**Kick-off: desktop 3D bioprinter**

We print tissue samples as a service, on machines that we place in our clients' laboratories and maintain ourselves. The printers we can buy can't be repaired on site, so we'll build our own: 60 a year, at no more than 12,000 euro each in parts and labour.

**Work.** The machine prints into a standard well plate (ANSI/SLAS, 127.76 x 85.48 mm) or a 90 mm culture dish. Prints are up to 35 mm tall, and wells up to 12 mm deep. It carries four tools:
- a cold gel at 5 °C, in a 25 °C room
- a warm gel at up to 80 °C
- a polymer melt at up to 260 °C, from at least 2.5 mL of granules a filling
- a height probe with a 405 nm curing lamp

Leave a place for a fifth tool. Every tool must reach the whole plate or dish. Gels come in 5 cc air-driven dispensing barrels, 14.3 mm across, with a Luer lock.

**Performance.** 50 mm/s across the plate, and return to a point within 0.05 mm. Allow 0.5 kg for each tool and 1 kg on the platform.

**Site.** Bench space is 750 wide, 500 deep and 500 high, plugs apart. Two people carry it in: 35 kg at most. It gets 230 V through an IEC C14 inlet and may draw 250 W. Air comes at 6 bar in 4 mm tube, commands by USB. Media get spilled, and surfaces are wiped with 70% ethanol.

**Safety.** IEC 61010-1 applies. Users work at an open machine, so nothing that can trap a hand may press harder than 150 N.

**Service.** One technician with hand tools swaps any tool within 30 minutes.

**Making.** We have a general job shop with machining, sheet metal, printing and welding, and the usual suppliers for castings, mouldings, extrusions, circuit boards, heat treatment, finishing and catalogue parts.

**Design reasoning**

**What the work asks of the axes**

Coordinates run from the middle of the front wall: x right, y back, z up from the bench.

Four tools side by side must each cover a 128 mm plate, with a fifth place between them. X travel is therefore the plate plus four tool pitches. The tools hang on the moving part, so their width counts twice. Y must cover the 90 mm dish and a place to find needle tips.

The moving masses are estimates: 13 kg for the gantry with everything on it, 5.8 kg of that for the carriage and heads. Payload adds 2 kg to each.

**Who moves, and how**

| Choice | Option | Result |
|---|---|---|
| Y motion | Moving platform | At 1 m/s² liquid rises 45 x 1/9.81 = 4.6 mm at a dish's rim. Loses. |
| | Gantry over a fixed platform | Moves 15 kg, but the print stands still. Chosen. |
| Tool pitch | 60 mm | Travel 128 + 240 = 368, carriage 300, ends 155: 823 mm, over the 750 limit. Loses. |
| | 39 mm | Travel needed 284, given 300; base 650 wide. Chosen. |
| Height motion | One slide for all tools | Idle needles drag through the print. Loses. |
| | One slide per tool | Four small motors. Chosen. |
| Y drive | A screw at each side | Two motors to keep in step, and more cost. Loses. |
| | One screw under the deck | Needs a stiff tie between the sides. Chosen. |
| Melt feed | Air | 0.6 MPa at most. Loses. |
| | Plunger | 70 N / 63.6 mm² = 1.1 MPa. Chosen. |

**A gantry that passes through a closed base**

Spills must not reach the mains supply, so the drive can't come up through the deck. A 12 mm thick cross tie runs under the deck and leaves through slots in the side walls. The slots are 8 mm high, too low for a finger. In them the tie is 6.5 mm thick, with 0.5 mm below and 1 mm above.

On the left a cable groove leaves 59 mm of full-thickness width. Even with all 15 kg on that neck, 147 N x 25 mm / (59 x 6.5²/6) = 9 MPa.

The uprights lean back 1 in 2. This puts the nozzle's travel at y 77 to 237, over the dish (90 to 180) and the tip sensor at 217. They run between ears at the base's corners, so the footprint stays 650 mm wide.

The beam is an extruded channel, 592 long and 88 tall. Its flanges alone give 2 x 2.5 x 50 x 42.75² = 457,000 mm⁴. With 77 N in the middle it sags 77 x 592³ / (48 x 69,000 x 457,000) = 0.011 mm.

In line with its screw, the X motor would stick out about 70 mm past the base and sweep the bench. It stands upright instead, and drives through a pair of mitre gears.

**Force enough to print, and what it may crush**

| Axis | Needed | Drive | Available |
|---|---|---|---|
| Y | 15 N at 1 m/s², about 20 N drag | 0.55 N m, 10 mm lead | 120 N, limited to 130 |
| X | 8 N, about 20 N drag | 0.5 N m, 10 mm lead | 120 N, limited to 130 |
| Z, each | about 10 N weight | 0.12 N m, 1 mm lead | 40 N moving, limited to 120 at standstill |
| Plunger | set by the melt | 0.06 N m, 1 mm lead | 70 N |

At full current Y would push 2π x 0.55 x 0.9 / 0.010 = 311 N. The driver is therefore set to 42% of full current. That gives 130 N, against 35 N needed, and stays 20 N under what may press on a hand. Its alarm drops the stop relays when the gantry is held back. X works the same way. At full current a Z slide would press with 180 N + 10 N weight = 190 N. The Z drivers are therefore set to two thirds of it: 180 x 2/3 + 10 N weight = 130 N. The nuts' friction in this is a guess, so the force of each slide must be measured, and its current cut further if it presses harder.

At 50 mm/s the ball screws turn at 300 rpm. Under 20 N a screw stretches by less than 0.001 mm, which is why screws win over belts for the 0.05 mm return.

If the lamp jams at the far right, 130 N x 241 mm works on block pairs 45 mm apart on two rails: 348 N sideways on each block. Blocks of this size carry kilonewtons. The 1 mm lead screws lock themselves, so no head needs a brake.

**Keeping one gel cold on the same carriage as a 260 °C melt**

The cold syringe lies in an aluminium saddle on a 15 x 20 mm thermoelectric module. Behind this stand 21 skived fins in a duct, with a 25 mm fan that draws the air upward, away from the print. An acetal spacer, 22 mm long, keeps the sink's heat from the syringe's shelf. My estimate is 3 °C in the gel at the outlet, in a 25 °C room.

The warm head has the same cradle and a 15 W heater. Both seats are open in front, so that a syringe tilts in by hand, and they temper the lower end only. Both must reach up to the top of the gel; the cooler, heater and cradles then have to be worked out again, within the 250 W.

The melt barrel holds 63.6 mm² x 44 mm = 2.8 mL up to its filling port. A 0.6 mm wall between hot and cold ends is the heat break. The ram has no seal that could burn: its 8.95 mm ground land runs in a 9 mm bore. The heater is rated at 50 W, against an estimated loss of 35 W.

**A platform that levels and takes a knock**

The frame stands on four 8 N/mm springs, each pressed 3 mm: 96 N in all, against 10 N of load. A tool that presses on its middle with more than that pushes it down.

The platform's middle lies at x 6, y 135. At x 0 the lamp would miss the plate's left 5 mm, and at y 133 probe and lamp would miss the dish's front 1 mm.

**What each piece is made of**

At 60 a year, a mould of 8,000 euro written off over three years costs 44 euro a machine. The cost aim therefore speaks against moulded covers and cradles.

| Pieces | Material | Process | What it asks of the shape |
|---|---|---|---|
| Chassis, walls, decks, uprights, slides, head bodies | aluminium 6061-T6 | milled | rounded pocket corners, few sides |
| Head covers, carriage box, lids | aluminium 5052-H32 | laser-cut, bent | bend radius of one thickness |
| Beam | aluminium 6063-T6 | extruded, sawn, milled | constant section; cable ducts come free |
| Heat sink | aluminium 6063-T6 | milled, skived | straight fins |
| Platform frame, pusher, shelf spacers | acetal | milled | generous threads |
| Syringe cradles | PA12 | printed | little: cheeks, ring and stops in one piece |
| Barrel, drive shaft | stainless steel 303 | turned | round, with small milled cuts |
| Ram | stainless steel 420 | turned, hardened, ground | short land to grind |
| Heater block | brass C360 | milled | cross holes |
| Circuit boards | FR4 | etched, soldered | no two plugs alike on the controller |

Rails, ball screws, closed-loop steppers, bearings, drag chains, valves, fans and the 350 W supply are catalogue parts.

**Getting wires and air to four moving heads**

Two cables and an air tube run through a chain in the base, along the tie and up a pocket in the left upright. From there one cable goes to the X motor. The others follow a duct in the beam and a second chain to the carriage.

A head board there drives all stations through like 16-pole sockets. Each head's flat cable rolls inside its cover. The stop button drops two relays in series, which cut motors, heaters and valves.

**Building and swapping**

The base is built up from the chassis. The portal is built on a bench and lowered onto dowels in the tie. Each Z stage is finished with its head on the bench and plugged onto the carriage. To swap one, take off the box lid, undo four screws from behind and pull. A gel head's air tube must come off the valve manifold first. The melt barrel draws down and out to the left for cleaning.

**Check against the brief**

| Target | Verdict |
|---|---|
| 750 x 500 x 500 mm | Met: 650 x 435 x 421, with stop guard and rear fittings |
| 35 kg | Met by estimate: 30 kg; to be weighed |
| Plate and dish within every tool's reach | Met, with 1 mm to spare. The lamp's axis travels from x -59, and the plate begins at 6 - 63.9 = -57.9. Probe and lamp travel from y 89, and the dish begins at 135 - 45 = 90. On the right the nozzle reaches x 74, and the plate ends at 69.9 |
| 35 mm prints | Met: 41.5 under the raised probe; syringes depend on the needle fitted |
| 12 mm wells | Depth met by the melt nozzle, which stands 14 out of its block, so the hot block stays only 2 mm over the rim. Polystyrene plates soften near 100 °C, so how well the guard must screen them has to be worked out; syringes depend on the needle |
| Fifth place | Met: wired like the rest, but there is no third air valve |
| 5 °C gel | To be tested at the outlet; missed at the top of a full syringe |
| 80 °C gel | To be tested at the outlet; missed at the top |
| 260 °C melt | To be tested |
| 2.5 mL of granules | Met: 2.8 mL, which is less once melted |
| 50 mm/s; 0.5 kg a tool; 1 kg on the platform | Met by the force table and springs |
| 0.05 mm return | To be tested |
| 230 V, 250 W | 24 V x 8.7 A = 209 W, which leaves 41 W for the logic, the air regulator and supply losses. These have to be added up; if they come to more, the controller must keep the heaters from running all at once. To be tested |
| 6 bar, 4 mm tube, USB, C14 inlet | Met: 4 mm push-in fitting, USB opening and C14 inlet in the rear wall; the regulator covers 0 to 6 bar |
| 5 cc barrels; height probe with 405 nm lamp | Met: the seats are 14.4 mm across; probe and lamp share the fourth head |
| Spills, ethanol | Lapped, sealed deck and blind lid recesses; to be tested |
| 150 N | X and Y: met by the sums, at 130 N. Z slides: not shown, as their 130 N, weight included, rests on a guess at the nuts' friction. Each is still to be measured, and its current cut if it presses harder |
| IEC 61010-1 | Missed while the heater block and the warming block can burn a hand; to be tested once they are guarded |
| 30 minute swap | To be tested |
| 12,000 euro | Not costed; parts and labour must be added up before release. Served by one Y motor, catalogue drives and no moulds |

Four weak spots remain. The uprights close to 16 and 14 mm from the ears, and the carriage box to 19.5 mm from the X motor, so safety there rests on the force limit. The nozzle can travel 16.5 mm below the platform's surface, so the software has to stop it at the height found by touch-off. The heater block is open underneath. A hot-surface symbol, to be laser-marked on the slanted faces of the melt head's housing, isn't in the model yet; it will warn of the block but won't prevent a burn. A guard must enclose the block, all but the needle, which must grow by the guard's thickness to keep clear of the wells. How cool this guard stays, and how it makes way for the barrel, has to be worked out. The warming block, at 80 °C beside the hand that loads it, needs a cladding too, which has to be shaped with the longer seat.

The model that follows doesn't have the guard, the cladding, the hot-surface symbol or the longer gel seats yet. Its release waits for them.

design.py (build123d, millimetres) builds the pieces and their assembly, and ends with product, the parts list, where each made piece names the folder of its shop programs. Its other words: bodies: what moves as one, the first standing still; joins: how the copies of a body hold; joints: a tree, each at 0 in the pose drawn; stops: copies that meet at the end of a range; loops: pins that close a linkage; couples: gears, screws, belts and cables; cables: drawn only; order: each copy with the way it comes from, and how far; show: about six seconds of the product at work; carries: the load of its use; yearly: how many are made in a year; spec: the ratings, loads, sizes and flows of such a product; drives: what moves each axis; tools: tool points with their payload. Part 1 of 4:

FILE: design.py
"""Desktop 3D bioprinter: a Y gantry over a fixed platform, an X carriage with five stations, and four heads on Z stages of their own."""

import math
from dataclasses import dataclass, replace
from functools import cache
from itertools import product as combine

from build123d import *


def pm(half, centre=0):
    """Two places, one each side of a centre."""
    return centre - half, centre + half


def spaced(count, pitch, centre=0):
    return tuple(centre + (k - (count - 1) / 2) * pitch for k in range(count))


def grid(*lists):
    """Every combination of the given coordinates."""
    return [*combine(*(v if isinstance(v, (tuple, list)) else [v] for v in lists))]


WAYS = {"+X": (1, 0, 0), "-X": (-1, 0, 0), "+Y": (0, 1, 0), "-Y": (0, -1, 0), "+Z": (0, 0, 1), "-Z": (0, 0, -1)}
OPPOSITE = {"+": "-", "-": "+"}
PITCH = {2: 0.4, 2.5: 0.45, 3: 0.5, 4: 0.7, 5: 0.8, 6: 1}
CLEARANCE = {2: 2.4, 2.5: 2.9, 3: 3.4, 4: 4.5, 5: 5.5}
CAP, BUTTON, FLAT, PAN, GRUB, DOWEL = "ISO4762", "ISO7380", "ISO10642", "ISO7045", "ISO4026", "ISO2338"
SPRING_PIN = "coiled spring pin ISO8750"
CAP_HEAD = {2: 3.8, 2.5: 4.5, 3: 5.5, 4: 7, 5: 8.5}
HEX_KEY = {2: 1.5, 2.5: 2, 3: 2.5, 4: 3, 5: 4}
SLIP, PRESS = 0.02, -0.02  # reamed holes for dowels and shafts
POINT = 0.3  # height of a 118 degree drill point, per mm of diameter


@dataclass(frozen=True)
class Screws:
    """A set of like screws or dowels: the way they are driven, and the points where their heads bear."""

    name: str
    kind: str
    d: float
    length: float
    way: str
    seats: list

    @property
    def places(self):
        return [facing(seat, self.way) for seat in self.seats]

    @property
    def other_end(self):
        """Dowels as the second of their two pieces meets them."""
        tips = [tuple(a + self.length * b for a, b in zip(seat, WAYS[self.way])) for seat in self.seats]
        return replace(self, way=OPPOSITE[self.way[0]] + self.way[1], seats=tips)

    def seen_from(self, origin):
        return replace(self, seats=[tuple(a - b for a, b in zip(seat, origin)) for seat in self.seats])

    def only(self, *numbers):
        return replace(self, seats=[self.seats[k] for k in numbers])


def facing(point, way):
    """The place of a part whose shank or shaft, drawn along -z, points the given way."""
    across = (0, 1, 0) if way[1] == "X" else (1, 0, 0)
    return Plane(point, x_dir=across, z_dir=-Vector(WAYS[way])).location


# ================================================================ Sizes
# Base frame: origin on the bench, under the middle of the front wall.
base_half, base_depth = 325, 392
foot_height, chassis_top, deck_under, deck_top = 8, 18, 72, 82
deck_half, corner_r, ear_end, ear_r, deck_chamfer = 295, 42, 58, 14, 2
wall, skirt, seam = 12, 2, 0.2
wall_half, corner_end, middle = base_half - corner_r, ear_end + ear_r, base_depth / 2
side_wall_top = 64  # the cross tie runs out over it, through a slot too low for a finger
lap, lap_z = (111, 125), 77  # the side decks lap over the centre deck, on a film of sealant that is not drawn
deck_relief, chassis_relief, wall_relief = 5, 6, 7  # pockets from below, and in the walls from inside
lid_t, lid_dimple = 1.9, 1.1
lids = {"front": (pm(32.5), (13, 63), (24, 42)), "left": ((-182, -118), (105, 162), (-128, 135)),
        "right": ((159, 211), (97, 161), (187, 108)), "rear": ((118, 214), (222, 279), (130, 250))}  # x, y, lifting slot
feet = grid(pm(299), pm(160, middle))
pillars, pillar_d = grid(pm(118), pm(149, middle)), 12.7
stop_x, stop_z, stop_hole, stop_panel = -207, 34, 22.3, 4  # 22 mm panel cut-out, IEC 60947-5-1
guard_d, guard_length, guard_wall, guard_floor, guard_heel = 39, 29, 2, 2.5, 3.5
scallop_width, scallop_depth = 25, 19
inlet_x, inlet_z, inlet_cut = 175, 46, (48, 28)  # IEC 60320 C14 inlet
usb_x, usb_z, air_x, air_z = -77, 31, -228, 36
rear_vents = spaced(9, 9, 89)
fuse_at, fuse_hole, fuse_panel = (usb_x, 56), 12.2, 4

# Platform and tip station
bed_x, bed_y, bed_half, bed_z = 6, 135, (94, 67), (89, 108)  # right of the middle, so that the lamp reaches the plate's left edge
bed_window, dish_seat, plate_top = (128.5, 86.2), 90.5, 105  # locates an ANSI/SLAS plate of 127.76 x 85.48, or a 90 mm dish
plate_half, plate_z = (78, 52), (94, 98)
bed_posts, spring_seat = grid(pm(86.5, bed_x), pm(60, bed_y)), 93
level_seat = 101  # with the springs solid, the levelling screws' tips stay in the deck, clear of the cross tie
spring_outer, spring_wire, spring_free = 9.5, 1.2, 14
station_y, fork_x, station_top = (205, 229), -50.5, 114

# Miniature profile rails: width, height, hole pitch, depth of the counterbore; block width, length, top, underside, holes across, holes along, thread depth
GUIDES = {9: (9, 6.5, 20, 3.5, 20, 40, 10, 2, 15, 16, 3), 12: (12, 8, 25, 4.5, 27, 35, 13, 3, 20, 15, 3.5), 15: (15, 10, 40, 4.5, 32, 42, 16, 4, 25, 20, 4)}
# Ball screws of 12 mm, with ends for a 708A pair, a lock nut and a 608
x_lead, y_lead, nut_d, nut_body, nut_flange = 10, 10, 24, 21, 10
screw_collar, lock_nut, screw_thread, screw_end, shaft_flat = 3, (14, 6.5), (15, 24), 34, 2.5
nut_holes = grid(pm(14), pm(8))
bearing_d, bearing_w, cap_holes, cap_half, cap_t, cap_spigot = 22, 7, grid(pm(12), pm(12)), 15, 4, 0.3

# Y axis
y_range = (-145, 15)
y_rail_x, y_rail_z, y_rail_mid, y_rail_length, y_rail_holes = 250, 43, 197, 248, 6
y_bumpers = pm(131, y_rail_mid)  # met 1.5 past each end of the range, before any metal
y_screw_z, y_fixed, y_tail, y_motor_face, y_plate_half = 40, 263, 45, 320, 29
tie_y, tie_bar, tie_pad = 262, (202, 265), 38
tie_z, tie_neck, tie_groove = (y_rail_z + GUIDES[15][6], deck_under - 1), side_wall_top + 0.5, side_wall_top + 1.5
y_blocks = grid(pm(y_rail_x), pm(22.5, tie_y))
y_nut_front, y_nut_face = 198, 225
y_flag_at, y_sensor_at = (-24, 211.5, 27), (-28.5, 226.5, chassis_top)
supply_at, driver_at, regulator_at, filter_at = (172.5, 197.5), (72, 239), (-85, 141), (-226, 135)
earth_points = grid(215, spaced(4, 14, 341))  # a screw and a lug for each wire: supply, inlet, deck, rear wall (IEC 61010-1)
cable_lanes = (-114.5, 30.3)  # beside the paths of the chain post and the nut block
cable_clips = grid(cable_lanes[0], spaced(3, 30, 135)) + [(cable_lanes[1], 250)]
lug_t, toothed_t = 0.8, 0.5  # under each earth lug a toothed washer bites through the anodising
controller_at, controller_size, controller_holes, board_t = (usb_x, 299, 24), (66, 160), grid(pm(29), (-76, 0, 66)), 1.6
controller_plugs = {"supply": (25, 30), "y power": (25, 12), "y step": (25, -14), "y home": (25, -62), "tip": (25, 50), "stop": (16, -73), "air": (-4, -73), "head": (-25, -24), "x motor": (-25, -52)}

# Uprights, in the base frame
upright_x, lean = (296, 316), 0.5  # the edges lean back 1 in 2
upright_half, upright_foot, upright_knee = 43, tie_z[1], 94
beam_front, beam_z, beam_half, beam_depth = 309, 232, 44, 52
upright_cover_t, cable_pocket = 1.52, 14
grommet_at, grommet_hole = (303.5, 252), 8.1

# Beam frame: origin in the middle of the face cover.
BEAM = (0, beam_front, beam_z)
beam_end, face_t, face_half, end_block = upright_x[0], 1.52, 32, 245
flange_t, web_y, duct_y, rib_z = 2.5, 38, (41, 49.5), (19, 29)
flange_stock, block_play = 0.5, 0.05  # the flanges are extruded thicker and milled inside
x_range = (-15, 285)
x_rail_z, x_rail_length, x_rail_holes, x_screw_y = 24, 488, 20, 18
x_motor_x, x_motor_face, x_motor_length = -286, 67, 93
mitre_module, mitre_teeth, mitre_back, mitre_screw, shim_t = 0.8, 20, 16, 12.5, 1  # shims behind both gears set their mounting distance
shaft_z, shaft_d, shaft_bore, shaft_screw_z, shaft_seat = (6, 23, 24, 58), (5.98, 8, 10), 16, 51, 13.03
x_sensor_at = (-184, 2, beam_half)
cable_slot = (-128, -96)

# Drag chains 10 x 15, R35: the fixed pivot, the moving pivot, the way the fixed run points, the way it curls, links, links that never lift
link_pitch, link_half, link_bend = 20, 7.5, 34
X_CHAIN = ((-49, 336.5, 283.6), (-72, 336.5, 310), "+X", "+Z", 26, 8)
Y_CHAIN = ((-207, 225, 31.2), (-137, 272, 31.2), "+Y", "+X", 12, 0)
tab_holes, tab_face, tab_t = (15, 23), 7.6, 2.1
post_t, post_half, post_height = 8, 11, 35

# Carriage frame: origin in the middle of the carriage plate's face, level with the middle of the beam.
CARRIAGE = (-133, 298, beam_z)
station_pitch, carriage_t, carriage_z = 39, 8, (-53, 116)
stations = spaced(5, station_pitch)
filled = (stations[0], *stations[2:])  # the second station is spare
x_blocks = grid((-69, 30), pm(x_rail_z))
saddle_x, saddle_y, x_nut_face, lug_z = (-87, 84), (14, 36), 72, (33, 41)
peg_d, peg_z, socket_z, socket_half, socket_holes, tube_at = 10, pm(40), 84, (7, 4.25), pm(10.5), (-9, 63)
box_z, spacer_length, sheet_t = (73, 188), 55, 1.21
box_t = 1.52  # the box and its lid are stiff enough to be tumbled
box_x = (-2.5 * station_pitch, 105)  # on the left it ends with the plate, and leaves a finger 25 to the X motor at the home switch
box_back, lid_tab_end, lid_tab_z = carriage_t + spacer_length + 2 * box_t, 123, (88, 104)
box_spacers = grid(pm(78), 108) + grid(pm(89.5), 180)
head_board_z, head_board_size, head_board_holes, head_board_y = 151, (168, 62), grid((-80, 0, 80), pm(27)), 16
head_board_plugs = {"bus": (72, -10), "valves": (48, 25), **{k: (u, 18) for k, u in enumerate(spaced(5, 32))}}  # the board's y points down
manifold_x, manifold_z, x_flag_at = (76, 104), (54, 72), (-36, carriage_t, 53)
valve_length, valve_t = 20, 8  # the valves lie along the plate, under the row of sockets

# Station frame: the carriage frame
z_strokes, z_lead = (60, 52, 52, 60), 1  # a needle reaches the platform sooner than the nozzle
z_rest = (0, 0, -2, 0)  # where each slide stands
stage_inside, stage_depth, stage_z, stage_back = 14.7, 30, (-59, 114), 6
z_rail_length, z_rail_holes, z_block_z, z_screw_y, z_plate_t = 110, 6, 30, -26, 5
z_motor_length, z_screw_length, motor_28_holes = 51, 142, grid(pm(11.5), pm(11.5))
slide_face, slide_t, slide_half, slide_z = -38, 7, 18.5, (-59, 57)
lead_nut_holes, lead_hole, lead_hole_d, motor_lead_y, small_bush_hole = pm(8.5), (7, -16), 8.2, -8.5, 6.2
z_sensor_at = (2, -stage_back, 66)
z_stop_d, z_stop_length, z_stop_stud, z_overrun = 6, 14, 5, 1  # the slide meets this pin z_overrun past the top of its range, 1.5 before the nut could touch the home switch
z_stop_at = (-2, slide_z[1] + z_overrun + z_stop_d / 2)
cover_half, cover_t, cover_z, deep_front, short_front = 18.5, 0.91, (76, 189), -64, -55
stage_x = (-17, cover_half - cover_t)  # the cover is screwed flat on the right side, and its folding tolerance goes to the left
hood_half, hood_top, hood_lead_in, air_port, hood_notch = 16.5, 83, 1.2, (-10, 64.5), 6
lead_groove, lead_groove_size = [(0, 48), (0, 17), (lead_hole[0], 10), lead_hole], (6.4, 3.5)  # a head's leads lie in the slide's face
connector_half, connector_length, connector_grip, connector_engaged = (4.5, 5.5), 14, 6, 6.5
connector_at = (5.5, slide_face - connector_half[1], 62)  # the socket's mouth. It is screwed to the slide, so that fingers reach the plug once the hood is off
ear_x, ear_z, ear_t = (-5, 1), (58, 68), 2  # the socket's ear, and the slide's tongue that carries it
# Syringe heads
dock_t, dock_top, hood_bottom, hinge_at, cradle_tilt = 3, 8, 37.5, (-88, -56), 12
syringe_y, syringe_d, seat_d = -84, 14.3, 14.4  # a 5 cc air dispensing barrel with Luer lock, 14.3 across; its shoulder stands on the shelf
shelf_gap = 22  # the length of the thermal break between the shelf and the dock, which carries the heat sink
block_half, block_front, block_top = 12.5, -72, 12.5
catches, magnet_d, magnet_t = grid(pm(8), -24.3), 6, 3
saddle_z, saddle_front, warm_gap = (-52, -29), syringe_y + 0.5, 1
cooler_half, cooler_y, cooler_z, cold_sensor_at = 7.5, (-67, -63.5), (-49, -29), (10, -34)
saddle_back, cooler_play = cooler_y[0] + 0.8, 0.3  # the cooler's cold plate lies in a recess
sink_z, sink_root, fin_count, fin_t, fin_pitch, fin_height = (-49, -23), -59.5, 21, 0.3, 1.2, 18
sink_shoulder, sink_screw_x = -20, 15.5  # below the shoulder, behind the cradle, the heat sink and its duct are as wide as the dock
flue_half, throat_half, throat_floor, air_notch = 12.6, 8, -61, 16  # the air's way round the fins, above them, and through the shelf spacer
sink_fan_at, sink_fan_size, sink_fan_t, sink_fan_pitch, sink_mouth_depth = (0, -54, 0.5), 25, 10, 20, 5
cold_pad_y, cold_pad_bottom, cold_ear_half = (-70, -66.5), -12, 3.5
sink_lead_at, sink_lead_hole, sink_sleeve_length = (5, lead_hole[1]), 4.2, 6.5
sink_cut_out_size, sink_cut_out_z = (3.5, 15, 7), -11.5
warm_recess, warm_fuse_x = 3.2, -1
ring_d, grip_bias, hinge_gap = 15, 0.5, 1.1  # the barrel stops the cradle grip_bias short of its block, and O-rings brake the hinge
# Probe head
probe_at, probe_d, lamp_at, lamp_d, lamp_shank, lamp_top, thumb_length = (-8, -64), 6.5, (11, -64), 11, 7.5, -41, 9
probe_top, probe_lead_at = -39.5, (-52, -37)  # the leads go back and up into the housing
probe_block_z, probe_front, probe_hood_front, probe_plate_t, knob_z, clamp_z = (-56, -32), -72, -60, 4, -24, -47
# Melt head
melt_y, melt_half, melt_front, melt_plate_t, fan_z, fan_back, melt_top, plunger_half = -76, 16, -86, 6, -31, -94, (30, 36), 17.2
barrel_z, barrel_d, barrel_bore, barrel_depth, nozzle_thread = (-64.5, 22.5), 10.2, 9, 76, 7.5  # it takes 2.8 mL of granules up to its port, and 1.9 mL of melt inside the sleeve
cold_end_d, cold_end_z = 13, -11  # between this and the sleeve, the barrel's wall of 0.6 is the heat break
heater_z, heater_back, latch_z = (-69.5, -55.5), melt_y + 14.5, 17.5
latch_notch, latch_floor = (latch_z - 1.6, latch_z + 1.5), 5.5  # the tommy screw bears on its flat floor
feed_z, feed_d, feed_length, chute_angle = -4.5, 7, 10, 45  # granules run down a chute in the frame's left side, and through a port under the raised ram
chute_mouth_d, chute_mouth_at = 8.5, 9  # a spot face square to the chute, this far up its axis from the barrel
detent_z, detent_ball, detent_stroke, detent_length, detent_gap = 16.5, 2.5, 0.8, 9, 0.1  # a spring plunger holds the hot end while the tommy screw is out
way_out_top = -12  # the barrel leaves the frame sideways once it is drawn down below this
sleeve_d, sleeve_top, jacket_d = 14, -24, 17
nozzle_seat, nozzle_length = barrel_z[0] - 1.5, 17.5  # a needle that stands 14 out of the block, for dishes, wells and the tip sensor
melt_heater_at, melt_sensor_at, cut_out_at = (melt_y + 9.5, heater_z[0] + 4.2), (melt_y + 9.5, heater_z[0] + 10.8), (1.5, heater_back, -59.5)
plunger_range, pusher_z, shelf_z, plunger_back = (-54, 0), (96, 104), (116, 122), (-61, -56)
plunger_lead, melt_floor = (-9.5, -65.5), -54.5
ram_d, ram_length, ram_collar, ram_fillet, ram_bore, ram_depth = 8.8, 103, (12, 2), 0.5, 6.6, 56  # it ends its stroke 0.5 over the barrel's floor
land_d, land_length = barrel_bore - 0.05, 6.35  # like the piston of a melt flow tester (ISO 1133), it has no seal: air passes its land, and melt does not
housing_front, housing_flat, housing_top, sight_z = -100, 9, 157, (65, 142.5)

# ================================================================ Screws and dowels
# In the base frame
front_wall_screws = Screws("Front wall screw", BUTTON, 5, 20, "+Z", grid((-240, -131, -63, 7, 37, 57, 100, 170, 240), 7, foot_height))
rear_wall_screws = Screws("Rear wall screw", BUTTON, 5, 20, "+Z", grid((*pm(45), *pm(135), *pm(260)), base_depth - 7, foot_height))
side_wall_screws = Screws("Side wall screw", BUTTON, 5, 20, "+Z", grid(pm(deck_half - 7), spaced(3, 100, middle), foot_height))
corner_screws = Screws("Corner screw", CAP, 4, 16, "+Z", grid(pm(292), (*pm(181, middle), *pm(140, middle)), foot_height))
deck_tie_screws = Screws("Deck tie screw", CAP, 4, 70, "+Z", grid(pm(305), 16, foot_height))  # reached at the bench's edge
pillar_screws = Screws("Pillar screw", CAP, 4, 16, "+Z", [(x, y, foot_height + 4.5) for x, y in pillars])
deck_screws = Screws("Deck screw", FLAT, 3, 16, "-Z", grid(pm(105), 6.5, deck_top) + grid(pm(47), base_depth - 6.5, deck_top))
deck_corner_screws = Screws("Deck corner screw", FLAT, 3, 16, "-Z", grid(pm(288), base_depth - 31, deck_top))
lap_pillar_screws = Screws("Deck pillar screw", FLAT, 3, 16, "-Z", [(x, y, deck_top) for x, y in pillars])
lap_screws = Screws("Deck lap screw", FLAT, 3, 10, "-Z", grid(pm(118), middle, deck_top))
grease_plugs = Screws("Grease plug", FLAT, 4, 6, "-Z", [(0, 57.5, deck_top - lid_t)])  # over the Y screw, under the front lid
level_screws = Screws("Levelling screw", CAP, 4, 25, "-Z", [(x, y, level_seat) for x, y in bed_posts])
plate_screws = Screws("Platform screw", CAP, 3, 10, "+Z", grid(pm(72, bed_x), pm(36, bed_y), plate_z[0]))
station_screws = Screws("Tip station screw", CAP, 3, 16, "+Z", grid((-88, -71), 217, deck_under + 3.5))
fork_screws = Screws("Tip sensor screw", CAP, 2, 8, "-Z", grid(fork_x, pm(8.5, 217), 103))
bearer_screws = Screws("Bearer screw", CAP, 5, 16, "+Z", grid(pm(y_rail_x), spaced(4, 80, y_rail_mid), foot_height + 5.5))
bearer_dowels = Screws("Bearer dowel", DOWEL, 4, 12, "+Z", grid(pm(y_rail_x), pm(80, y_rail_mid), chassis_top - 6))
y_rail_screws = Screws("Y rail screw", CAP, 3, 12, "-Z", grid(pm(y_rail_x), spaced(y_rail_holes, 40, y_rail_mid), y_rail_z + 5.5))
y_block_screws = Screws("Y block screw", CAP, 3, 12, "-Z", [(x + i, y + j, tie_z[0] + 8.5) for x, y in y_blocks for i, j in grid(pm(12.5), pm(10))])
y_support_screws = Screws("Y support screw", CAP, 5, 16, "+Z", grid(pm(21), (y_tail - 5, y_fixed + 8), foot_height + 5.5))
y_support_dowels = Screws("Y support dowel", DOWEL, 4, 12, "+Z", [(x, y, chassis_top - 6) for y, x in grid((y_tail - 5, y_fixed + 11.5), pm(13))])
y_plate_screws = Screws("Y motor plate screw", CAP, 5, 16, "+Z", grid(pm(36), y_motor_face - 5, foot_height + 5.5))
y_motor_screws = Screws("Y motor screw", CAP, 4, 14, "-Y", grid(pm(23.57), y_motor_face + 5, pm(23.57, y_screw_z)))  # NEMA 23
y_cap_screws = Screws("Y cap screw", FLAT, 3, 10, "+Y", [(u, y_fixed - cap_t, y_screw_z + v) for u, v in cap_holes])
y_nut_screws = Screws("Y nut screw", CAP, 4, 16, "-Y", [(u, y_nut_face + nut_flange, y_screw_z + v) for u, v in nut_holes])
nut_block_screws = Screws("Nut block screw", CAP, 4, 14, "-Z", grid(pm(19.5), (207, 216), tie_z[1] - 4.5))
y_flag_screws = Screws("Y flag screw", PAN, 2, 6, "+X", grid(y_flag_at[0] - sheet_t, pm(4, y_flag_at[1]), y_flag_at[2] + 9))
y_sensor_screws = Screws("Y sensor screw", CAP, 2, 8, "-Z", grid(y_sensor_at[0] - 9, pm(6, y_sensor_at[1]), chassis_top + 2.5))
supply_screws = Screws("Supply screw", CAP, 4, 8, "+Z", grid(pm(25, supply_at[0]), pm(75, supply_at[1]), foot_height + 5))
driver_screws = Screws("Driver screw", CAP, 4, 10, "-Z", grid(driver_at[0], pm(56, driver_at[1]), chassis_top + 3))
regulator_screws = Screws("Regulator screw", CAP, 3, 20, "-Z", [(regulator_at[0] + k * 18, regulator_at[1] + k * 25, chassis_top + 15) for k in (-1, 1)])
filter_screws = Screws("Filter screw", CAP, 3, 8, "-Z", grid(filter_at[0] + 14, pm(8, filter_at[1]), chassis_top + 2.5))
earth_screws = Screws("Earth screw", CAP, 4, 8, "-Z", [(x, y, chassis_top + lug_t + toothed_t) for x, y in earth_points])
wall_earth_screws = Screws("Wall earth screw", CAP, 4, 6, "+Y", [(134, base_depth - wall - lug_t - toothed_t, 60)])
deck_earth_screws = Screws("Deck earth screw", CAP, 4, 6, "+Z", [(240, 375, deck_under - lug_t - toothed_t)])
controller_posts = Screws("Controller standoff", "hex", 3, 6, "-Z", [(controller_at[0] + u, controller_at[1] + v, chassis_top) for u, v in controller_holes])
controller_screws = Screws("Controller screw", PAN, 3, 5, "-Z", [(x, y, controller_at[2] + board_t) for x, y, _ in controller_posts.seats])
inlet_screws = Screws("Inlet screw", PAN, 3, 10, "-Y", grid(pm(29, inlet_x), base_depth + 3, inlet_z))
fixed_post = (Y_CHAIN[0][0] - tab_face - post_t / 2, Y_CHAIN[0][1] - sum(tab_holes) / 2, chassis_top)
moving_post = (Y_CHAIN[1][0] + tab_face + post_t / 2, Y_CHAIN[1][1] - sum(tab_holes) / 2, tie_z[0])
fixed_post_screws = Screws("Fixed post screw", CAP, 3, 12, "+Z", grid(fixed_post[0], pm(7.5, fixed_post[1]), chassis_top - 6.5))
moving_post_screws = Screws("Moving post screw", CAP, 3, 14, "-Z", grid(moving_post[0], pm(7.5, moving_post[1]), tie_z[0] + 8.5))
y_anchor_screws = Screws("Y anchor screw", BUTTON, 3, 8, "-X", [(Y_CHAIN[0][0] - tab_face + tab_t, Y_CHAIN[0][1] - v, Y_CHAIN[0][2]) for v in tab_holes])
y_tail_screws = Screws("Y tail screw", BUTTON, 3, 8, "+X", [(Y_CHAIN[1][0] + tab_face - tab_t, Y_CHAIN[1][1] - v, Y_CHAIN[1][2]) for v in tab_holes])


def both_sides(name, kind, d, length, x, points, inward=True):
    """A right-hand set along x, and its mirror image."""
    ways = ("-X", "+X") if inward else ("+X", "-X")
    return [Screws(f"{side} {name}", kind, d, length, way, [(sign * x, y, z) for y, z in points]) for side, sign, way in zip(("Right", "Left"), (1, -1), ways)]


foot_screws = Screws("Upright foot screw", CAP, 5, 16, "+Z", grid(pm(sum(upright_x) / 2), pm(28, tie_y), tie_z[0] + 5.5))
foot_dowels = Screws("Upright foot dowel", DOWEL, 4, 12, "-Z", grid(pm(sum(upright_x) / 2), pm(16, tie_y), upright_foot + 6))
upright_screws = both_sides("upright screw", CAP, 4, 25, upright_x[1] - 5, grid((beam_front + 7, beam_front + 32), pm(35, beam_z)))
upright_dowels = both_sides("upright dowel", DOWEL, 4, 16, upright_x[0] + 8, [(beam_front + 18, beam_z - 26), (beam_front + 32, beam_z + 24)])
upright_cover_screws = both_sides("cover screw", BUTTON, 2.5, 6, upright_x[0], [(248, 132), (278, 190), (305, 247), (305, 102), (334, 159)], inward=False)

# In the beam frame
x_rail_screws = Screws("X rail screw", CAP, 3, 10, "+Y", grid(spaced(x_rail_holes, 25), web_y - 3.5, pm(x_rail_z)))
end_block_screws = Screws("End block screw", CAP, 4, 20, "-Y", grid((*pm(255), *pm(273)), beam_depth - 4.5, pm(x_rail_z)))
face_screws = Screws("Face cover screw", BUTTON, 3, 6, "+Y", grid(pm(255), 0, pm(36.5)) + grid(pm(283), 0, pm(22)))
x_cap_screws = Screws("X cap screw", FLAT, 3, 10, "-X", [(cap_t - end_block, x_screw_y + u, v) for u, v in cap_holes])
x_motor_screws = Screws("X motor screw", CAP, 3, 8, "+Z", grid(pm(15.5, x_motor_x), pm(15.5, x_screw_y), x_motor_face - 4))  # NEMA 17
bracket_screws = Screws("Motor bracket screw", CAP, 4, 16, "-Z", grid(-259, pm(6, x_screw_y + 2), beam_half + 5))
shaft_screws = Screws("Shaft set screw", GRUB, 2.5, 3, "-Y", [(x_motor_x, x_screw_y + 5, shaft_screw_z)])
upper_gear_screws = Screws("Pinion set screw", GRUB, 3, 4, "+Y", [(x_motor_x, x_screw_y - shaft_flat - 4, mitre_screw)])
lower_gear_screws = Screws("Wheel set screw", GRUB, 3, 4, "+Y", [(x_motor_x + mitre_screw, x_screw_y - shaft_flat - 4, 0)])
x_sensor_screws = Screws("X sensor screw", CAP, 2, 5, "-Z", grid(pm(6, x_sensor_at[0]), x_sensor_at[1] + 9, beam_half + 2.5))
x_anchor_screws = Screws("X anchor screw", BUTTON, 2.5, 5, "-Z", [(X_CHAIN[0][0] - v, X_CHAIN[0][1] - beam_front, beam_half + tab_t) for v in tab_holes])
x_bumpers = grid(10, pm(28))

# In the carriage frame
carriage_screw_y = x_screw_y + beam_front - CARRIAGE[1]
tail_x, tail_y, tail_z = (a - b for a, b in zip(X_CHAIN[1], CARRIAGE))
x_block_screws = Screws("X block screw", CAP, 3, 20, "+Y", [(x + i, saddle_y[1] - 17, z + j) for x, z in x_blocks for i, j in grid(pm(7.5), pm(10))])
x_nut_screws = Screws("X nut screw", CAP, 4, 16, "-X", [(x_nut_face + nut_flange, carriage_screw_y + v, u) for u, v in nut_holes])
carriage_screws = Screws("Carriage screw", CAP, 4, 14, "+Y", grid(pm(52), 4.2, pm(37)))
carriage_dowels = Screws("Carriage dowel", DOWEL, 4, 16, "+Y", grid(-12, 0, pm(37)))
x_flag_screws = Screws("X flag screw", PAN, 2, 5, "-Y", grid(pm(4, x_flag_at[0]), carriage_t + sheet_t, x_flag_at[2] - 9 + sheet_t))
manifold_screws = Screws("Manifold screw", BUTTON, 3, 20, "-Y", grid(pm(5, 87), carriage_t + 15, 57.5))
socket_screws = Screws("Socket screw", PAN, 2, 6, "-Y", [(x + u, carriage_t + 2, socket_z) for x in stations for u in socket_holes])
lower_box_screws = Screws("Lower box screw", FLAT, 3, 16, "+Y", [(x, 0, z) for x, z in box_spacers[:2]])
upper_box_screws = Screws("Upper box screw", BUTTON, 3, 8, "+Y", [(x, carriage_t, z) for x, z in box_spacers[2:]])
box_lid_screws = Screws("Box lid screw", BUTTON, 3, 8, "-Y", [(x, box_back, z) for x, z in box_spacers])
head_board_screws = Screws("Head board screw", PAN, 3, 6, "-Y", [(u, head_board_y + board_t, head_board_z + v) for u, v in head_board_holes])
chain_bracket_screws = Screws("Chain bracket screw", FLAT, 3, 16, "+Y", grid(station_pitch, 0, (101, 110)))
x_tail_screws = Screws("X tail screw", BUTTON, 3, 5, "+Z", [(tail_x - v, tail_y, tail_z + tab_face - tab_t) for v in tab_holes])

# In the station frame
z_motor_face = stage_z[1] + z_plate_t
lower_stage_screws = Screws("Lower stage screw", FLAT, 3, 12, "-Y", grid(pm(9.5), carriage_t, -48))  # from behind: a stage comes off whole, with its head and cover
upper_stage_screws = Screws("Upper stage screw", BUTTON, 3, 14, "-Y", grid(pm(9.5), carriage_t + box_t, 105))
plug_screws = Screws("Plug screw", PAN, 2, 6, "+Y", grid(socket_holes, -stage_back - 2, socket_z))
z_rail_screws = Screws("Z rail screw", CAP, 3, 8, "+Y", grid(0, -stage_back - 3, spaced(z_rail_holes, 20)))
z_sensor_screws = Screws("Z sensor screw", CAP, 2, 8, "+Y", grid(z_sensor_at[0] + 9, -stage_back - 2.5, pm(6, z_sensor_at[2])))
z_plate_screws = Screws("Z motor plate screw", CAP, 3, 10, "-Z", grid(pm(13.8), -3.2, z_motor_face))
z_motor_screws = Screws("Z motor screw", CAP, 2.5, 8, "+Z", [(u, z_screw_y + v, stage_z[1]) for u, v in motor_28_holes])  # NEMA 11
head_cover_screws = Screws("Head cover screw", BUTTON, 2.5, 5, "-X", [(cover_half, -3, 82), (cover_half, -8, stage_z[1] + z_plate_t / 2)])
z_block_screws = Screws("Z block screw", CAP, 3, 20, "+Y", grid(pm(7.5), slide_face + 4.5, pm(8, z_block_z)))
z_nut_screws = Screws("Z nut screw", CAP, 2.5, 8, "-Z", grid(lead_nut_holes, z_screw_y, slide_z[1] + 3.5))
air_hood_screws = Screws("Air hood screw", FLAT, 2, 30, "+Y", grid(pm(13.2), deep_front + 2, 53))
plain_hood_screws = Screws("Plain hood screw", FLAT, 2, 20, "+Y", grid(pm(13.2), short_front + 2, 53))
head_socket_screws = Screws("Head socket screw", PAN, 2, 8, "+Y", grid(sum(ear_x) / 2, slide_face - ear_t, pm(2.5, sum(ear_z) / 2)))
dock_screws = Screws("Dock screw", BUTTON, 2.5, 8, "+Y", grid(pm(15.5), slide_face - dock_t, 3))
shelf_screws = Screws("Shelf screw", FLAT, 2, 30, "-Y", grid(pm(9.5), slide_face, hinge_at[1]))
block_screws = Screws("Tempering block screw", FLAT, 2.5, 8, "-Y", grid(pm(9.8), slide_face, (-44, -26)))
sink_duct_screws = Screws("Sink duct screw", FLAT, 2, 8, "-Y", grid(pm(sink_screw_x), slide_face, (-46, -30)))
cold_saddle_screws = Screws("Cold saddle screw", FLAT, 2, 30, "-Y", grid(pm(sink_screw_x), slide_face - dock_t, sum(cooler_z) / 2))  # they clamp the cooler between the saddle and the heat sink
sink_fan_holes = grid(pm(sink_fan_pitch / 2), pm(sink_fan_pitch / 2, sink_fan_at[1]))  # 25 mm fan: screws on one diagonal, pegs on the other
sink_fan_screws = Screws("Sink fan screw", PAN, 2, 16, "-Z", [(x, y, sink_fan_at[2] + sink_fan_t) for x, y in sink_fan_holes[::3]])
hinge_pins = both_sides("hinge pin", SPRING_PIN, 3, 12, cover_half, [hinge_at])
probe_front_screws = Screws("Probe block screw", CAP, 4, 30, "+Y", [(0, slide_face - 24, -46)])
probe_back_screws = Screws("Probe plate screw", CAP, 4, 10, "+Y", [(0, slide_face - probe_plate_t, 7)])
probe_set_screws = Screws("Probe set screw", GRUB, 3, 6, "+X", [(probe_at[0] - probe_d / 2 - 6, probe_at[1], -44)])
melt_screws = Screws("Melt frame screw", CAP, 4, 12, "+Y", grid(0, slide_face - melt_plate_t, (fan_z, -9)))  # both under the raised ram: the head comes off whole
fan_screws = Screws("Fan screw", PAN, 3, 16, "+Y", grid(pm(12), fan_back - 11.2, pm(12, fan_z)))  # 30 mm fan
heater_screws = Screws("Heater block set screw", GRUB, 3, 6, "+X", [(-barrel_d / 2 - 6, melt_y, -62.5)])
cartridge_screws = Screws("Cartridge set screw", GRUB, 3, 3, "-Y", [(4, heater_back, melt_heater_at[1])])
thermistor_screws = Screws("Thermistor set screw", GRUB, 3, 4, "-Y", [(-6, heater_back, melt_sensor_at[1])])
plunger_frame_screws = Screws("Plunger frame screw", FLAT, 3, 10, "-Z", grid(pm(10), -50, melt_top[1] + 4))
plunger_motor_screws = Screws("Plunger motor screw", CAP, 2.5, 8, "+Z", [(u, melt_y + v, shelf_z[0] + 1) for u, v in motor_28_holes])
plunger_nut_screws = Screws("Plunger nut screw", CAP, 2.5, 10, "-Z", grid(lead_nut_holes, melt_y, pusher_z[1] + 3.5))
housing_screws = Screws("Housing screw", BUTTON, 2.5, 6, "+Y", [(0, housing_front, 54.5)])
housing_side_screws = Screws("Housing side screw", PAN, 2, 5, "+X", [(-cover_half, sum(plunger_back) / 2, 140)])
housing_cap_screws = Screws("Housing cap screw", PAN, 2, 6, "-Z", grid(pm(10), sum(plunger_back) / 2 - 0.2, housing_top))


# ================================================================ Features, for use inside a BuildPart
ADD, CUT = Mode.ADD, Mode.SUBTRACT


def plane_at(axis, level):
    """A sketch plane across an axis. Its coordinates are (y, z) across X, (x, z) across Y and (x, y) across Z."""
    return {"X": Plane.YZ.offset(level), "Y": Plane.XZ.offset(-level), "Z": Plane.XY.offset(level)}[axis]


def prism(axis, reach, corners, mode=ADD):
    """Extrudes an outline of corners (u, v) or (u, v, radius) between two levels."""
    with BuildSketch(plane_at(axis, min(reach))) as sketch:
        Polygon(*[c[:2] for c in corners], align=None)
        for radius in sorted({c[2] for c in corners if len(c) > 2 and c[2]}):
            spots = [Vector(c[:2]) for c in corners if c[2:] == (radius,)]
            fillet([v for v in sketch.vertices() if any((Vector(v) - s).length < 1e-6 for s in spots)], radius)
    extrude(sketch.sketch, amount=max(reach) - min(reach), dir=WAYS["+" + axis], mode=mode)


def block(x, y, z, r=0, along="Z", mode=ADD):
    """A block between limits in x, y and z, with the edges along one axis rounded."""
    reach, u, v = {"X": (x, y, z), "Y": (y, x, z), "Z": (z, x, y)}[along]
    (u0, u1), (v0, v1) = sorted(u), sorted(v)
    prism(along, reach, [(u0, v0, r), (u1, v0, r), (u1, v1, r), (u0, v1, r)], mode)


def pocket(x, y, z, r=0, along="Z"):
    block(x, y, z, r, along, CUT)


def rod(axis, reach, centres, d, mode=ADD):
    with BuildSketch(plane_at(axis, min(reach))) as sketch:
        with Locations(*(centres if isinstance(centres, list) else [centres])):
            Circle(d / 2)
    extrude(sketch.sketch, amount=max(reach) - min(reach), dir=WAYS["+" + axis], mode=mode)


def bore(axis, reach, centres, d):
    rod(axis, reach, centres, d, CUT)


def slots(axis, reach, centres, length, width, angle=0):
    with BuildSketch(plane_at(axis, min(reach))) as sketch:
        with Locations(*centres):
            SlotOverall(length, width, rotation=angle)
    extrude(sketch.sketch, amount=max(reach) - min(reach), dir=WAYS["+" + axis], mode=CUT)


def channel(axis, reach, line, width):
    """A groove along a line of points."""
    for (u0, v0), (u1, v1) in zip(line, line[1:]):
        slots(axis, reach, [((u0 + u1) / 2, (v0 + v1) / 2)], math.hypot(u1 - u0, v1 - v0) + width, width, math.degrees(math.atan2(v1 - v0, u1 - u0)))


def hexagon(reach, across, mode=ADD):
    with BuildSketch(plane_at("Z", min(reach))) as sketch:
        RegularPolygon(across / 2, 6, major_radius=False)
    extrude(sketch.sketch, amount=max(reach) - min(reach), mode=mode)


def turned(profile, places=(Location(),), mode=ADD):
    """Revolves a half section of (radius, z) about z, at each place."""
    with BuildPart(mode=Mode.PRIVATE) as body:
        with BuildSketch(Plane.XZ):
            Polygon(*profile, align=None)
        revolve(axis=Axis.Z)
    with Locations(*places):
        add(body.part, mode=mode)


def drilled(places, d, depth):
    """Blind holes that end in the drill's point."""
    turned([(0, 0), (d / 2, 0), (d / 2, -depth), (0, -depth - POINT * d)], places, CUT)


def seat(mouth, way, d, depth, lead=0.5):
    """A flat-bottomed fitting bore with a lead-in."""
    turned([(0, 0), (d / 2 + lead, 0), (d / 2, -lead), (d / 2, -depth), (0, -depth)], [facing(mouth, way)], CUT)


def threaded(places, d, depth, drill=None):
    """Blind tapped holes: the thread at its major diameter, and the tap drill below it."""
    core, drill = d - PITCH[d], drill or depth + 2 * PITCH[d]
    turned([(0, 0), (d / 2, 0), (d / 2, -depth), (core / 2, -depth), (core / 2, -drill), (0, -drill - POINT * core)], places, CUT)


def tap(screws, through=0):
    """The tapped holes of a set of screws: blind, or through to that depth below their heads."""
    if through:
        turned([(0, 0), (screws.d / 2, 0), (screws.d / 2, -through), (0, -through)], screws.places, CUT)
    else:
        threaded(screws.places, screws.d, math.ceil(screws.length * 2 + 3 * PITCH[screws.d]) / 2)


def clear(screws, sink=0):
    """The clearance holes of a set of screws, countersunk for flat heads, or counterbored to the depth of sink."""
    r, head = CLEARANCE[screws.d] / 2, [(0, 0)]
    if screws.kind == FLAT:
        head = [(0, 0), (1.12 * screws.d, 0), (r, r - 1.12 * screws.d)]
    elif sink:
        wide = (CAP_HEAD[screws.d] + (0.7 if screws.d < 4 else 1)) / 2
        head = [(0, sink), (wide, sink), (wide, 0), (r, 0)]
    else:
        head.append((r, 0))
    turned([*head, (r, -screws.length), (0, -screws.length)], screws.places, CUT)


def ream(dowels, fit=SLIP):
    drilled(dowels.places, dowels.d + fit, dowels.length + 1.5)


def folded(axis, reach, line, t=sheet_t):
    """Sheet that is bent to an inside radius of one thickness. The line is one face of it, and the metal lies to its left."""
    ways = [(Vector(b) - Vector(a)).normalized() for a, b in zip(line, line[1:])]
    near, far = [], []
    for point, a, b in zip(line, [ways[0], *ways], [*ways, ways[-1]]):
        turn, shift = a.cross(b).Z, Vector(-a.Y - b.Y, a.X + b.X) * (t / (1 + a.dot(b)))
        radii = (0, 0) if abs(turn) < 1e-6 else (2 * t, t) if turn > 0 else (t, 2 * t)
        near.append((*point, radii[0]))
        far.append((point[0] + shift.X, point[1] + shift.Y, radii[1]))
    prism(axis, reach, near + far[::-1])


def mirrored(piece):
    with BuildPart() as other_hand:
        mirror(piece, about=Plane.YZ)
    return other_hand.part


# ================================================================ Base
def base_outline(inset=0):
    """The plan of the base: a rectangle with an ear at each corner, between which the uprights run."""
    quarter = [(base_half - inset, inset, corner_r - inset), (base_half - inset, ear_end - inset, ear_r - inset), (deck_half - inset, ear_end - inset, ear_r + inset)]
    right = quarter + [(x, base_depth - y, r) for x, y, r in reversed(quarter)]
    return right + [(-x, y, r) for x, y, r in reversed(right)]


def wall_section(x, y, top=deck_under):
    """A length of the base's wall, with the rebate that hides the chassis plate's edge."""
    prism("Z", (foot_height, top), base_outline())
    prism("Z", (foot_height, chassis_top), base_outline(skirt), CUT)
    block(x, y, (foot_height, top), mode=Mode.INTERSECT)


def make_chassis():
    with BuildPart() as chassis:
        prism("Z", (foot_height, chassis_top), base_outline(skirt + seam))
        pocket(pm(y_plate_half + 0.1), (y_motor_face - 16, 378), (foot_height, chassis_top), 3.5)  # locates the motor plate
        reliefs = [((30, 104), (24, 168)), ((132, 232), (24, 108)), ((-104, -30), (24, 100)), ((-232, -132), (24, 100)), (pm(20), (58, 255)),
                   ((48, 104), (308, 370)), ((132, 200), (286, 370)), ((-200, -116), (110, 330)), ((116, 232), (136, 259)), ((44, 104), (196, 282))]
        for x, y in reliefs:
            pocket(x, y, (foot_height, foot_height + chassis_relief), 10)
        slots("Z", (foot_height, chassis_top), grid(spaced(6, 14, 182), 66), 56, 7, 90)  # air for the supply
        bore("Z", (foot_height, chassis_top), feet, 6)
        bore("Z", (foot_height, chassis_top), [seat[:2] for seat in bearer_dowels.seats + y_support_dowels.seats], 4 + SLIP)
        for screws in (front_wall_screws, rear_wall_screws, side_wall_screws, corner_screws, deck_tie_screws):
            clear(screws)
        for screws in (pillar_screws, bearer_screws, y_support_screws, y_plate_screws, supply_screws, fixed_post_screws):
            clear(screws, 6)
        for screws in (y_sensor_screws, driver_screws, regulator_screws, filter_screws, earth_screws, controller_posts):
            tap(screws, 30)
    return chassis.part


def make_front_wall():
    with BuildPart() as front:
        wall_section(pm(wall_half - seam), (0, wall))
        bore("Y", (0, wall), (stop_x, stop_z), stop_hole)
        bore("Y", (stop_panel, wall), (stop_x, stop_z), 31)
        for x in ((-180, -114), pm(96), (114, 270)):
            pocket(x, (wall - wall_relief, wall), (36, deck_under - 5), 6.5, "Y")
        tap(front_wall_screws)
        tap(deck_screws.only(0, 1))
    return front.part


def make_rear_wall():
    y = (base_depth - wall, base_depth)
    with BuildPart() as rear:
        wall_section(pm(wall_half - seam), y)
        pocket(pm(inlet_cut[0] / 2, inlet_x), y, pm(inlet_cut[1] / 2, inlet_z), 3.5, "Y")
        pocket(pm(9, usb_x), y, pm(8.5, usb_z), 3.5, "Y")
        slots("Y", y, grid(rear_vents, 50), 28, 4.5, 90)
        bore("Y", y, (air_x, air_z), 5)
        bore("Y", y, fuse_at, fuse_hole)
        bore("Y", (y[0], y[1] - fuse_panel), fuse_at, 23)
        for x in ((-212, -96), pm(38), (216, 270)):
            pocket(x, (y[0], y[0] + wall_relief), (36, deck_under - 5), 6.5, "Y")
        tap(inlet_screws, 16)
        tap(rear_wall_screws)
        tap(wall_earth_screws)
        tap(deck_screws.only(2, 3))
    return rear.part


def make_side_wall():
    with BuildPart() as side:
        wall_section((wall_half, base_half), (corner_end + seam, base_depth - corner_end - seam), side_wall_top)
        tap(side_wall_screws.only(3, 4, 5))
    return side.part


@cache
def make_right_corner():
    with BuildPart() as corner:
        wall_section((wall_half, base_half), (0, corner_end))
        tap(corner_screws.only(4, 6))
        bore("Z", (foot_height, deck_under), deck_tie_screws.seats[1][:2], 5.5)
        x, y, _ = deck_corner_screws.seats[1]
        threaded([Pos(x, base_depth - y, deck_under)], 3, 7)
        bore("Z", (chassis_top, deck_under), (306, 36), 22.5)
    return corner.part


def make_left_corner():
    return mirrored(make_right_corner())


def deck_slab(corners):
    """One plate of the deck, with the chamfer of the whole deck's rim."""
    with BuildPart(mode=Mode.PRIVATE) as whole:
        prism("Z", (deck_under, deck_top), base_outline())
        chamfer(whole.edges().group_by(Axis.Z)[-1], deck_chamfer)
        prism("Z", (deck_under, deck_top), corners, Mode.INTERSECT)
    add(whole.part)


def lid_recess(name):
    """Blind, so that the deck stays shut against spills and fingers."""
    x, y, lift = lids[name]
    pocket((x[0] - seam, x[1] + seam), (y[0] - seam, y[1] + seam), (deck_top - lid_t, deck_top), 2 + seam)
    bore("Z", (deck_top - lid_t - lid_dimple, deck_top - lid_t), lift, 6.2)  # room for a hook

def make_centre_deck():
    with BuildPart() as deck:
        deck_slab([(-lap[1], -1), (lap[1], -1), (lap[1], base_depth + 1), (-lap[1], base_depth + 1)])
        for sign in (-1, 1):
            half = [(lap[1] + 10, -1), (lap[1], -1), (lap[1], wall, 2.4), (lap[0], wall, 3.5)]
            prism("Z", (lap_z, deck_top), [(sign * x, y, *r) for x, y, *r in half] + [(sign * x, base_depth - y, *r) for x, y, *r in reversed(half)], CUT)
        for x, y in ((pm(100), (84, 182)), ((-100, fork_x - 6), (240, 370)), ((fork_x + 6, 100), (240, 370))):
            pocket(x, y, (deck_under, deck_under + deck_relief), 10)
        lid_recess("front")
        tap(grease_plugs, 10)
        seat(grease_plugs.seats[0], "-Z", grease_plugs.d, 3, 0.62 * grease_plugs.d)
        clear(deck_screws)
        bore("Z", (deck_under, lap_z), pillars, CLEARANCE[3])
        tap(lap_screws, 10)
        tap(level_screws, level_seat - deck_under)
        clear(station_screws, 4)
        bore("Z", (deck_under, deck_top), (fork_x, sum(station_y) / 2), 4.2)
        channel("Z", (deck_under, deck_under + 6), [(fork_x, sum(station_y) / 2), (fork_x, 350)], 7)  # the tip sensor's lead is bonded in here, clear of the tie
    return deck.part


def side_deck(sign, lid_names):
    inner, outer, front, rear = lap[0] + seam, lap[1] + seam, wall + seam, base_depth - wall - seam
    edge = [(outer, -1), (base_half + 1, -1), (base_half + 1, base_depth + 1), (outer, base_depth + 1), (outer, rear, 2.2), (inner, rear, 3.5), (inner, front, 3.5), (outer, front, 2.2)]
    with BuildPart() as deck:
        deck_slab([(sign * c[0], *c[1:]) for c in edge])
        pocket((0, sign * outer), (0, base_depth), (deck_under, lap_z))
        for y in ((22, 186), (200, 370)):
            pocket((sign * 136, sign * 280), y, (deck_under, deck_under + deck_relief), 10)
        for name in lid_names:
            lid_recess(name)
        for screws in (lap_screws, lap_pillar_screws, deck_corner_screws):
            clear(screws)
        threaded([facing((x, y, deck_under), "+Z") for x, y, _ in deck_tie_screws.seats], 4, 7.1, 8.2)
        tap(deck_earth_screws)
    return deck.part


def make_left_deck():
    return side_deck(-1, ["left"])


def make_right_deck():
    return side_deck(1, ["right", "rear"])


def deck_lid(name):
    x, y, lift = lids[name]
    with BuildPart() as lid:
        block(x, y, (0, lid_t), 2)
        slots("Z", (0, lid_t), [lift], 6, 2.4)
    return lid.part


def make_front_lid():
    return deck_lid("front")


def make_left_lid():
    return deck_lid("left")


def make_right_lid():
    return deck_lid("right")


def make_rear_lid():
    return deck_lid("rear")


pillar_length, pillar_threads = deck_under - chassis_top, ((4, 12), (3, 7))  # thread and its depth, below and above


def make_pillar():
    with BuildPart() as pillar:
        rod("Z", (0, pillar_length), (0, 0), pillar_d)
        chamfer(pillar.edges().filter_by(GeomType.CIRCLE), 0.5)
        threaded([facing((0, 0, 0), "+Z")], *pillar_threads[0])
        threaded([Pos(0, 0, pillar_length)], *pillar_threads[1])
    return pillar.part


guard_section = [(stop_hole / 2, 0), (guard_d / 2 - guard_heel, 0), (guard_d / 2, 2 * guard_heel), (guard_d / 2, guard_length), (guard_d / 2 - guard_wall, guard_length),
                 (guard_d / 2 - guard_wall, 2 * guard_heel + 0.5), (guard_d / 2 - guard_wall - 2.5, guard_floor), (stop_hole / 2, guard_floor)]


def make_stop_guard():
    """A cup round the stop button, with a scallop on each side for the fingers that reset it."""
    root, mouth = guard_length - scallop_depth, scallop_width / 2
    with BuildPart() as guard:
        turned(guard_section)
        prism("X", pm(guard_d), [(-mouth, root, 10), (mouth, root, 10), (mouth + 2, guard_length, 4), (guard_d, guard_length), (guard_d, guard_length + 1), (-guard_d, guard_length + 1), (-guard_d, guard_length), (-mouth - 2, guard_length, 4)], CUT)
    return guard.part


def make_platform_frame():
    wx, wy = (size / 2 for size in bed_window)
    with BuildPart() as frame:
        block(pm(bed_half[0], bed_x), pm(bed_half[1], bed_y), bed_z, 5)
        chamfer(frame.edges().group_by(Axis.Z)[-1], 0.8)
        pocket(pm(wx, bed_x), pm(wy, bed_y), bed_z, 2.2)
        bore("Z", (plate_top - 0.3, bed_z[1]), (bed_x, bed_y), dish_seat)
        slots("Z", (plate_top - 1, bed_z[1]), grid(pm(36, bed_x), bed_y + wy), 7, 4.4, 90)  # for tweezers under a slide
        pocket(pm(plate_half[0] + 0.3, bed_x), pm(plate_half[1] + 0.3, bed_y), (bed_z[0], plate_z[1]), 5)
        clear(level_screws, 10)
        bore("Z", (bed_z[0], spring_seat), bed_posts, 10)
        tap(plate_screws)
    return frame.part


def make_platform_plate():
    """It works at room temperature."""
    with BuildPart() as plate:
        block(pm(plate_half[0], bed_x), pm(plate_half[1], bed_y), plate_z, 5)
        block(pm(bed_window[0] / 2 - 0.25, bed_x), pm(bed_window[1] / 2 - 0.25, bed_y), (plate_z[1], plate_top), 2.2)
        pocket(pm(56, bed_x), pm(38, bed_y), (plate_z[0], plate_top - 5), 10)
        clear(plate_screws)
    return plate.part


def make_levelling_spring():
    with BuildPart() as spring:
        rod("Z", (0, spring_seat - deck_top), (0, 0), spring_outer)
        bore("Z", (0, spring_seat - deck_top), (0, 0), spring_outer - 2 * spring_wire)
    return spring.part


def make_tip_station():
    """Two posts that wipe a needle, and the cheeks round the light barrier that finds its tip."""
    with BuildPart() as station:
        block((-95, -38), station_y, (deck_top, station_top))
        block((-95, -80), (station_y[0] + 10, station_y[1]), (station_top, station_top + 4.5))
        for x in ((-80, -76.5), (-65, -62)):
            pocket(x, station_y, (station_top - 7, station_top))
        pocket(pm(8.6, fork_x), station_y, (100, station_top))
        bore("Z", (deck_top, 100), (fork_x, sum(station_y) / 2), 4.2)
        tap(station_screws)
        tap(fork_screws)
    return station.part


# ================================================================ Y axis
def make_rail_bearer():
    reach, at = pm(139, y_rail_mid), (y_rail_x, 0, 0)
    with BuildPart() as bearer:
        block(pm(11), reach, (chassis_top, y_rail_z))
        block((7.5, 11), reach, (y_rail_z, y_rail_z + 2))  # the rail's reference shoulder
        tap(y_rail_screws.only(*range(y_rail_holes, 2 * y_rail_holes)).seen_from(at))
        tap(bearer_screws.only(4, 5, 6, 7).seen_from(at))
        ream(bearer_dowels.only(2, 3).seen_from(at), PRESS)
        threaded([Pos(0, y, y_rail_z) for y in y_bumpers], 4, 8)
    return bearer.part


def make_y_bearing_block():
    with BuildPart() as housing:
        block(pm(28), (y_fixed, y_fixed + 16), (chassis_top, y_screw_z + cap_half))
        seat((0, y_fixed, y_screw_z), "+Y", bearing_d, 2 * bearing_w)
        bore("Y", (y_fixed, y_fixed + 16), (0, y_screw_z), 19)
        tap(y_cap_screws)
        tap(y_support_screws.only(1, 3))
        ream(y_support_dowels.only(2, 3), PRESS)
    return housing.part


def make_y_tail_block():
    with BuildPart() as housing:
        block(pm(28), (y_tail - 12, y_tail + 2), (chassis_top, y_screw_z + cap_half))
        seat((0, y_tail - 12, y_screw_z), "+Y", bearing_d, 14)
        tap(y_support_screws.only(0, 2))
        ream(y_support_dowels.only(0, 1), PRESS)
    return housing.part


def make_y_motor_plate():
    y, (low, top) = (y_motor_face - 10, y_motor_face), pm(y_plate_half, y_screw_z)
    with BuildPart() as plate:
        right = [(y_plate_half, low), (y_plate_half, chassis_top), (42, chassis_top), (42, y_screw_z), (y_plate_half, y_screw_z, 6.5), (y_plate_half, top)]
        prism("Y", y, right + [(-c[0], *c[1:]) for c in reversed(right)])
        seat((0, y_motor_face, y_screw_z), "-Y", 38.2, 10)  # NEMA 23 pilot
        tap(y_motor_screws, 15)
        tap(y_plate_screws)
    return plate.part


def make_bearing_cap():
    """Its spigot bears on the outer rings, so that the screws clamp the pair whatever its width."""
    with BuildPart() as cap:
        block(pm(cap_half + 1), pm(cap_half + 1), (cap_spigot, cap_t), 4)
        rod("Z", (0, cap_spigot), (0, 0), bearing_d - 0.2)
        bore("Z", (0, cap_t), (0, 0), 19)
        clear(Screws("", FLAT, 3, cap_t, "-Z", [(u, v, cap_t) for u, v in cap_holes]))
    return cap.part


def make_y_nut_block():
    with BuildPart() as housing:
        block(pm(24), (y_nut_front, y_nut_face), (chassis_top + 5, tie_z[0]))
        seat((0, y_nut_face, y_screw_z), "-Y", nut_d + 0.1, y_nut_face - y_nut_front)
        for screws in (y_nut_screws, nut_block_screws, y_flag_screws):
            tap(screws)
    return housing.part


def make_cross_tie():
    """Its necks pass over the side walls, and the uprights stand on its ends."""
    front, rear = pm(tie_pad, tie_y)
    right = [(206, tie_bar[0], 10), (228, front, 10), (upright_x[1], front, 2), (upright_x[1], rear, 2), (220, rear, 10), (185, tie_bar[1], 10)]
    end, (near, far) = -upright_x[0] - cable_pocket - 1, pm(8.5, tie_y)
    with BuildPart() as tie:
        prism("Z", tie_z, right + [(-c[0], *c[1:]) for c in reversed(right)])
        for sign in (-1, 1):
            pocket((sign * (wall_half - 2), sign * upright_x[0]), (front, rear), (tie_z[0], tie_neck))
        for x in ((-112, -34), (34, 112), (124, 196)):
            pocket(x, (tie_bar[0] + 9, tie_bar[1] - 9), (tie_z[0] + 4, tie_z[1]), 10)
        pocket((-176, -131), (208, 240), tie_z, 5)  # cables rise here from the chain
        prism("Z", (tie_groove, tie_z[1]), [(end, near, 5), (-226, near, 20), (-176, 213, 5), (-160, 213), (-160, 236), (-176, 236, 5), (-219, far, 20), (end, far, 5)], CUT)
        for screws in (y_block_screws, nut_block_screws, moving_post_screws):
            clear(screws, 5)
        clear(foot_screws, 6)
        ream(foot_dowels, PRESS)
    return tie.part


def make_chain_post():
    """Holds an end of the lower chain: one stands on the chassis, one hangs from the tie."""
    levels = (Y_CHAIN[0][2] - chassis_top, tie_z[0] - Y_CHAIN[1][2])
    with BuildPart() as post:
        block(pm(post_t / 2), pm(post_half), (0, post_height))
        bore("X", pm(post_t), grid(pm((tab_holes[1] - tab_holes[0]) / 2), levels), 3)
        tap(fixed_post_screws.seen_from(fixed_post))
    return post.part


def make_home_flag():
    with BuildPart() as flag:
        folded("X", pm(7), [(0, 13), (0, 0), (10, 0)])
        bore("Y", (0, sheet_t), grid(pm(4), 9), CLEARANCE[2])
    return flag.part


def circuit_board(size, holes):
    with BuildPart() as board:
        block(pm(size[0] / 2), pm(size[1] / 2), (0, board_t))
        bore("Z", (0, board_t), holes, 3.2)
    return board.part


def make_controller_board():
    return circuit_board(controller_size, controller_holes)


# ================================================================ Gantry
(upright_front, upright_rear), upright_top = pm(upright_half, tie_y), beam_z + beam_half
upright_apex, upright_back = upright_front + lean * (upright_top - upright_knee), beam_front + beam_depth
upright_shoulder = [(upright_rear, 84), (upright_rear + lean * 78, 162, 3.5), (354, 162), (upright_back, 178)]
cover_bottom, pad_bottom = deck_under + 2, beam_z - beam_half


@cache
def make_right_upright():
    inner, recess = upright_x[0], upright_x[0] + upright_cover_t
    duct = [beam_front + y for y in (web_y, duct_y[1])]
    way = [(253, 59), (271, 59), (271, 84), (287, 100), (325, 166), (duct[1], 181), (duct[1], upright_top - flange_t), (duct[0], upright_top - flange_t), (duct[0], 190), (330, 185), (291, 185), (253, 109)]
    with BuildPart() as upright:
        prism("X", upright_x, [(upright_front, upright_foot, 2), (upright_rear, upright_foot, 2), *upright_shoulder, (upright_back, upright_top, 4), (upright_apex, upright_top), (upright_front, upright_knee)])
        prism("X", (inner, recess), [(200, cover_bottom), (380, cover_bottom), (380, pad_bottom), (upright_apex, pad_bottom), (upright_apex, 290), (200, 290)], CUT)
        prism("X", (inner, inner + cable_pocket), [(*corner, 3.5) for corner in way], CUT)
        clear(upright_screws[0], 5)
        ream(upright_dowels[0].other_end)
        ream(foot_dowels.only(2, 3).other_end)
        tap(foot_screws.only(2, 3))
        tap(upright_cover_screws[0])
    return upright.part


def make_left_upright():
    with BuildPart() as upright:
        mirror(make_right_upright(), about=Plane.YZ)
        bore("Y", (upright_back - 6, upright_back), (-grommet_at[0], grommet_at[1]), grommet_hole)  # the X motor's cable
        bore("X", [-x for x in upright_x], (beam_front + x_screw_y, beam_z + mitre_screw), 5.2)  # a key reaches the pinion's set screw
    return upright.part
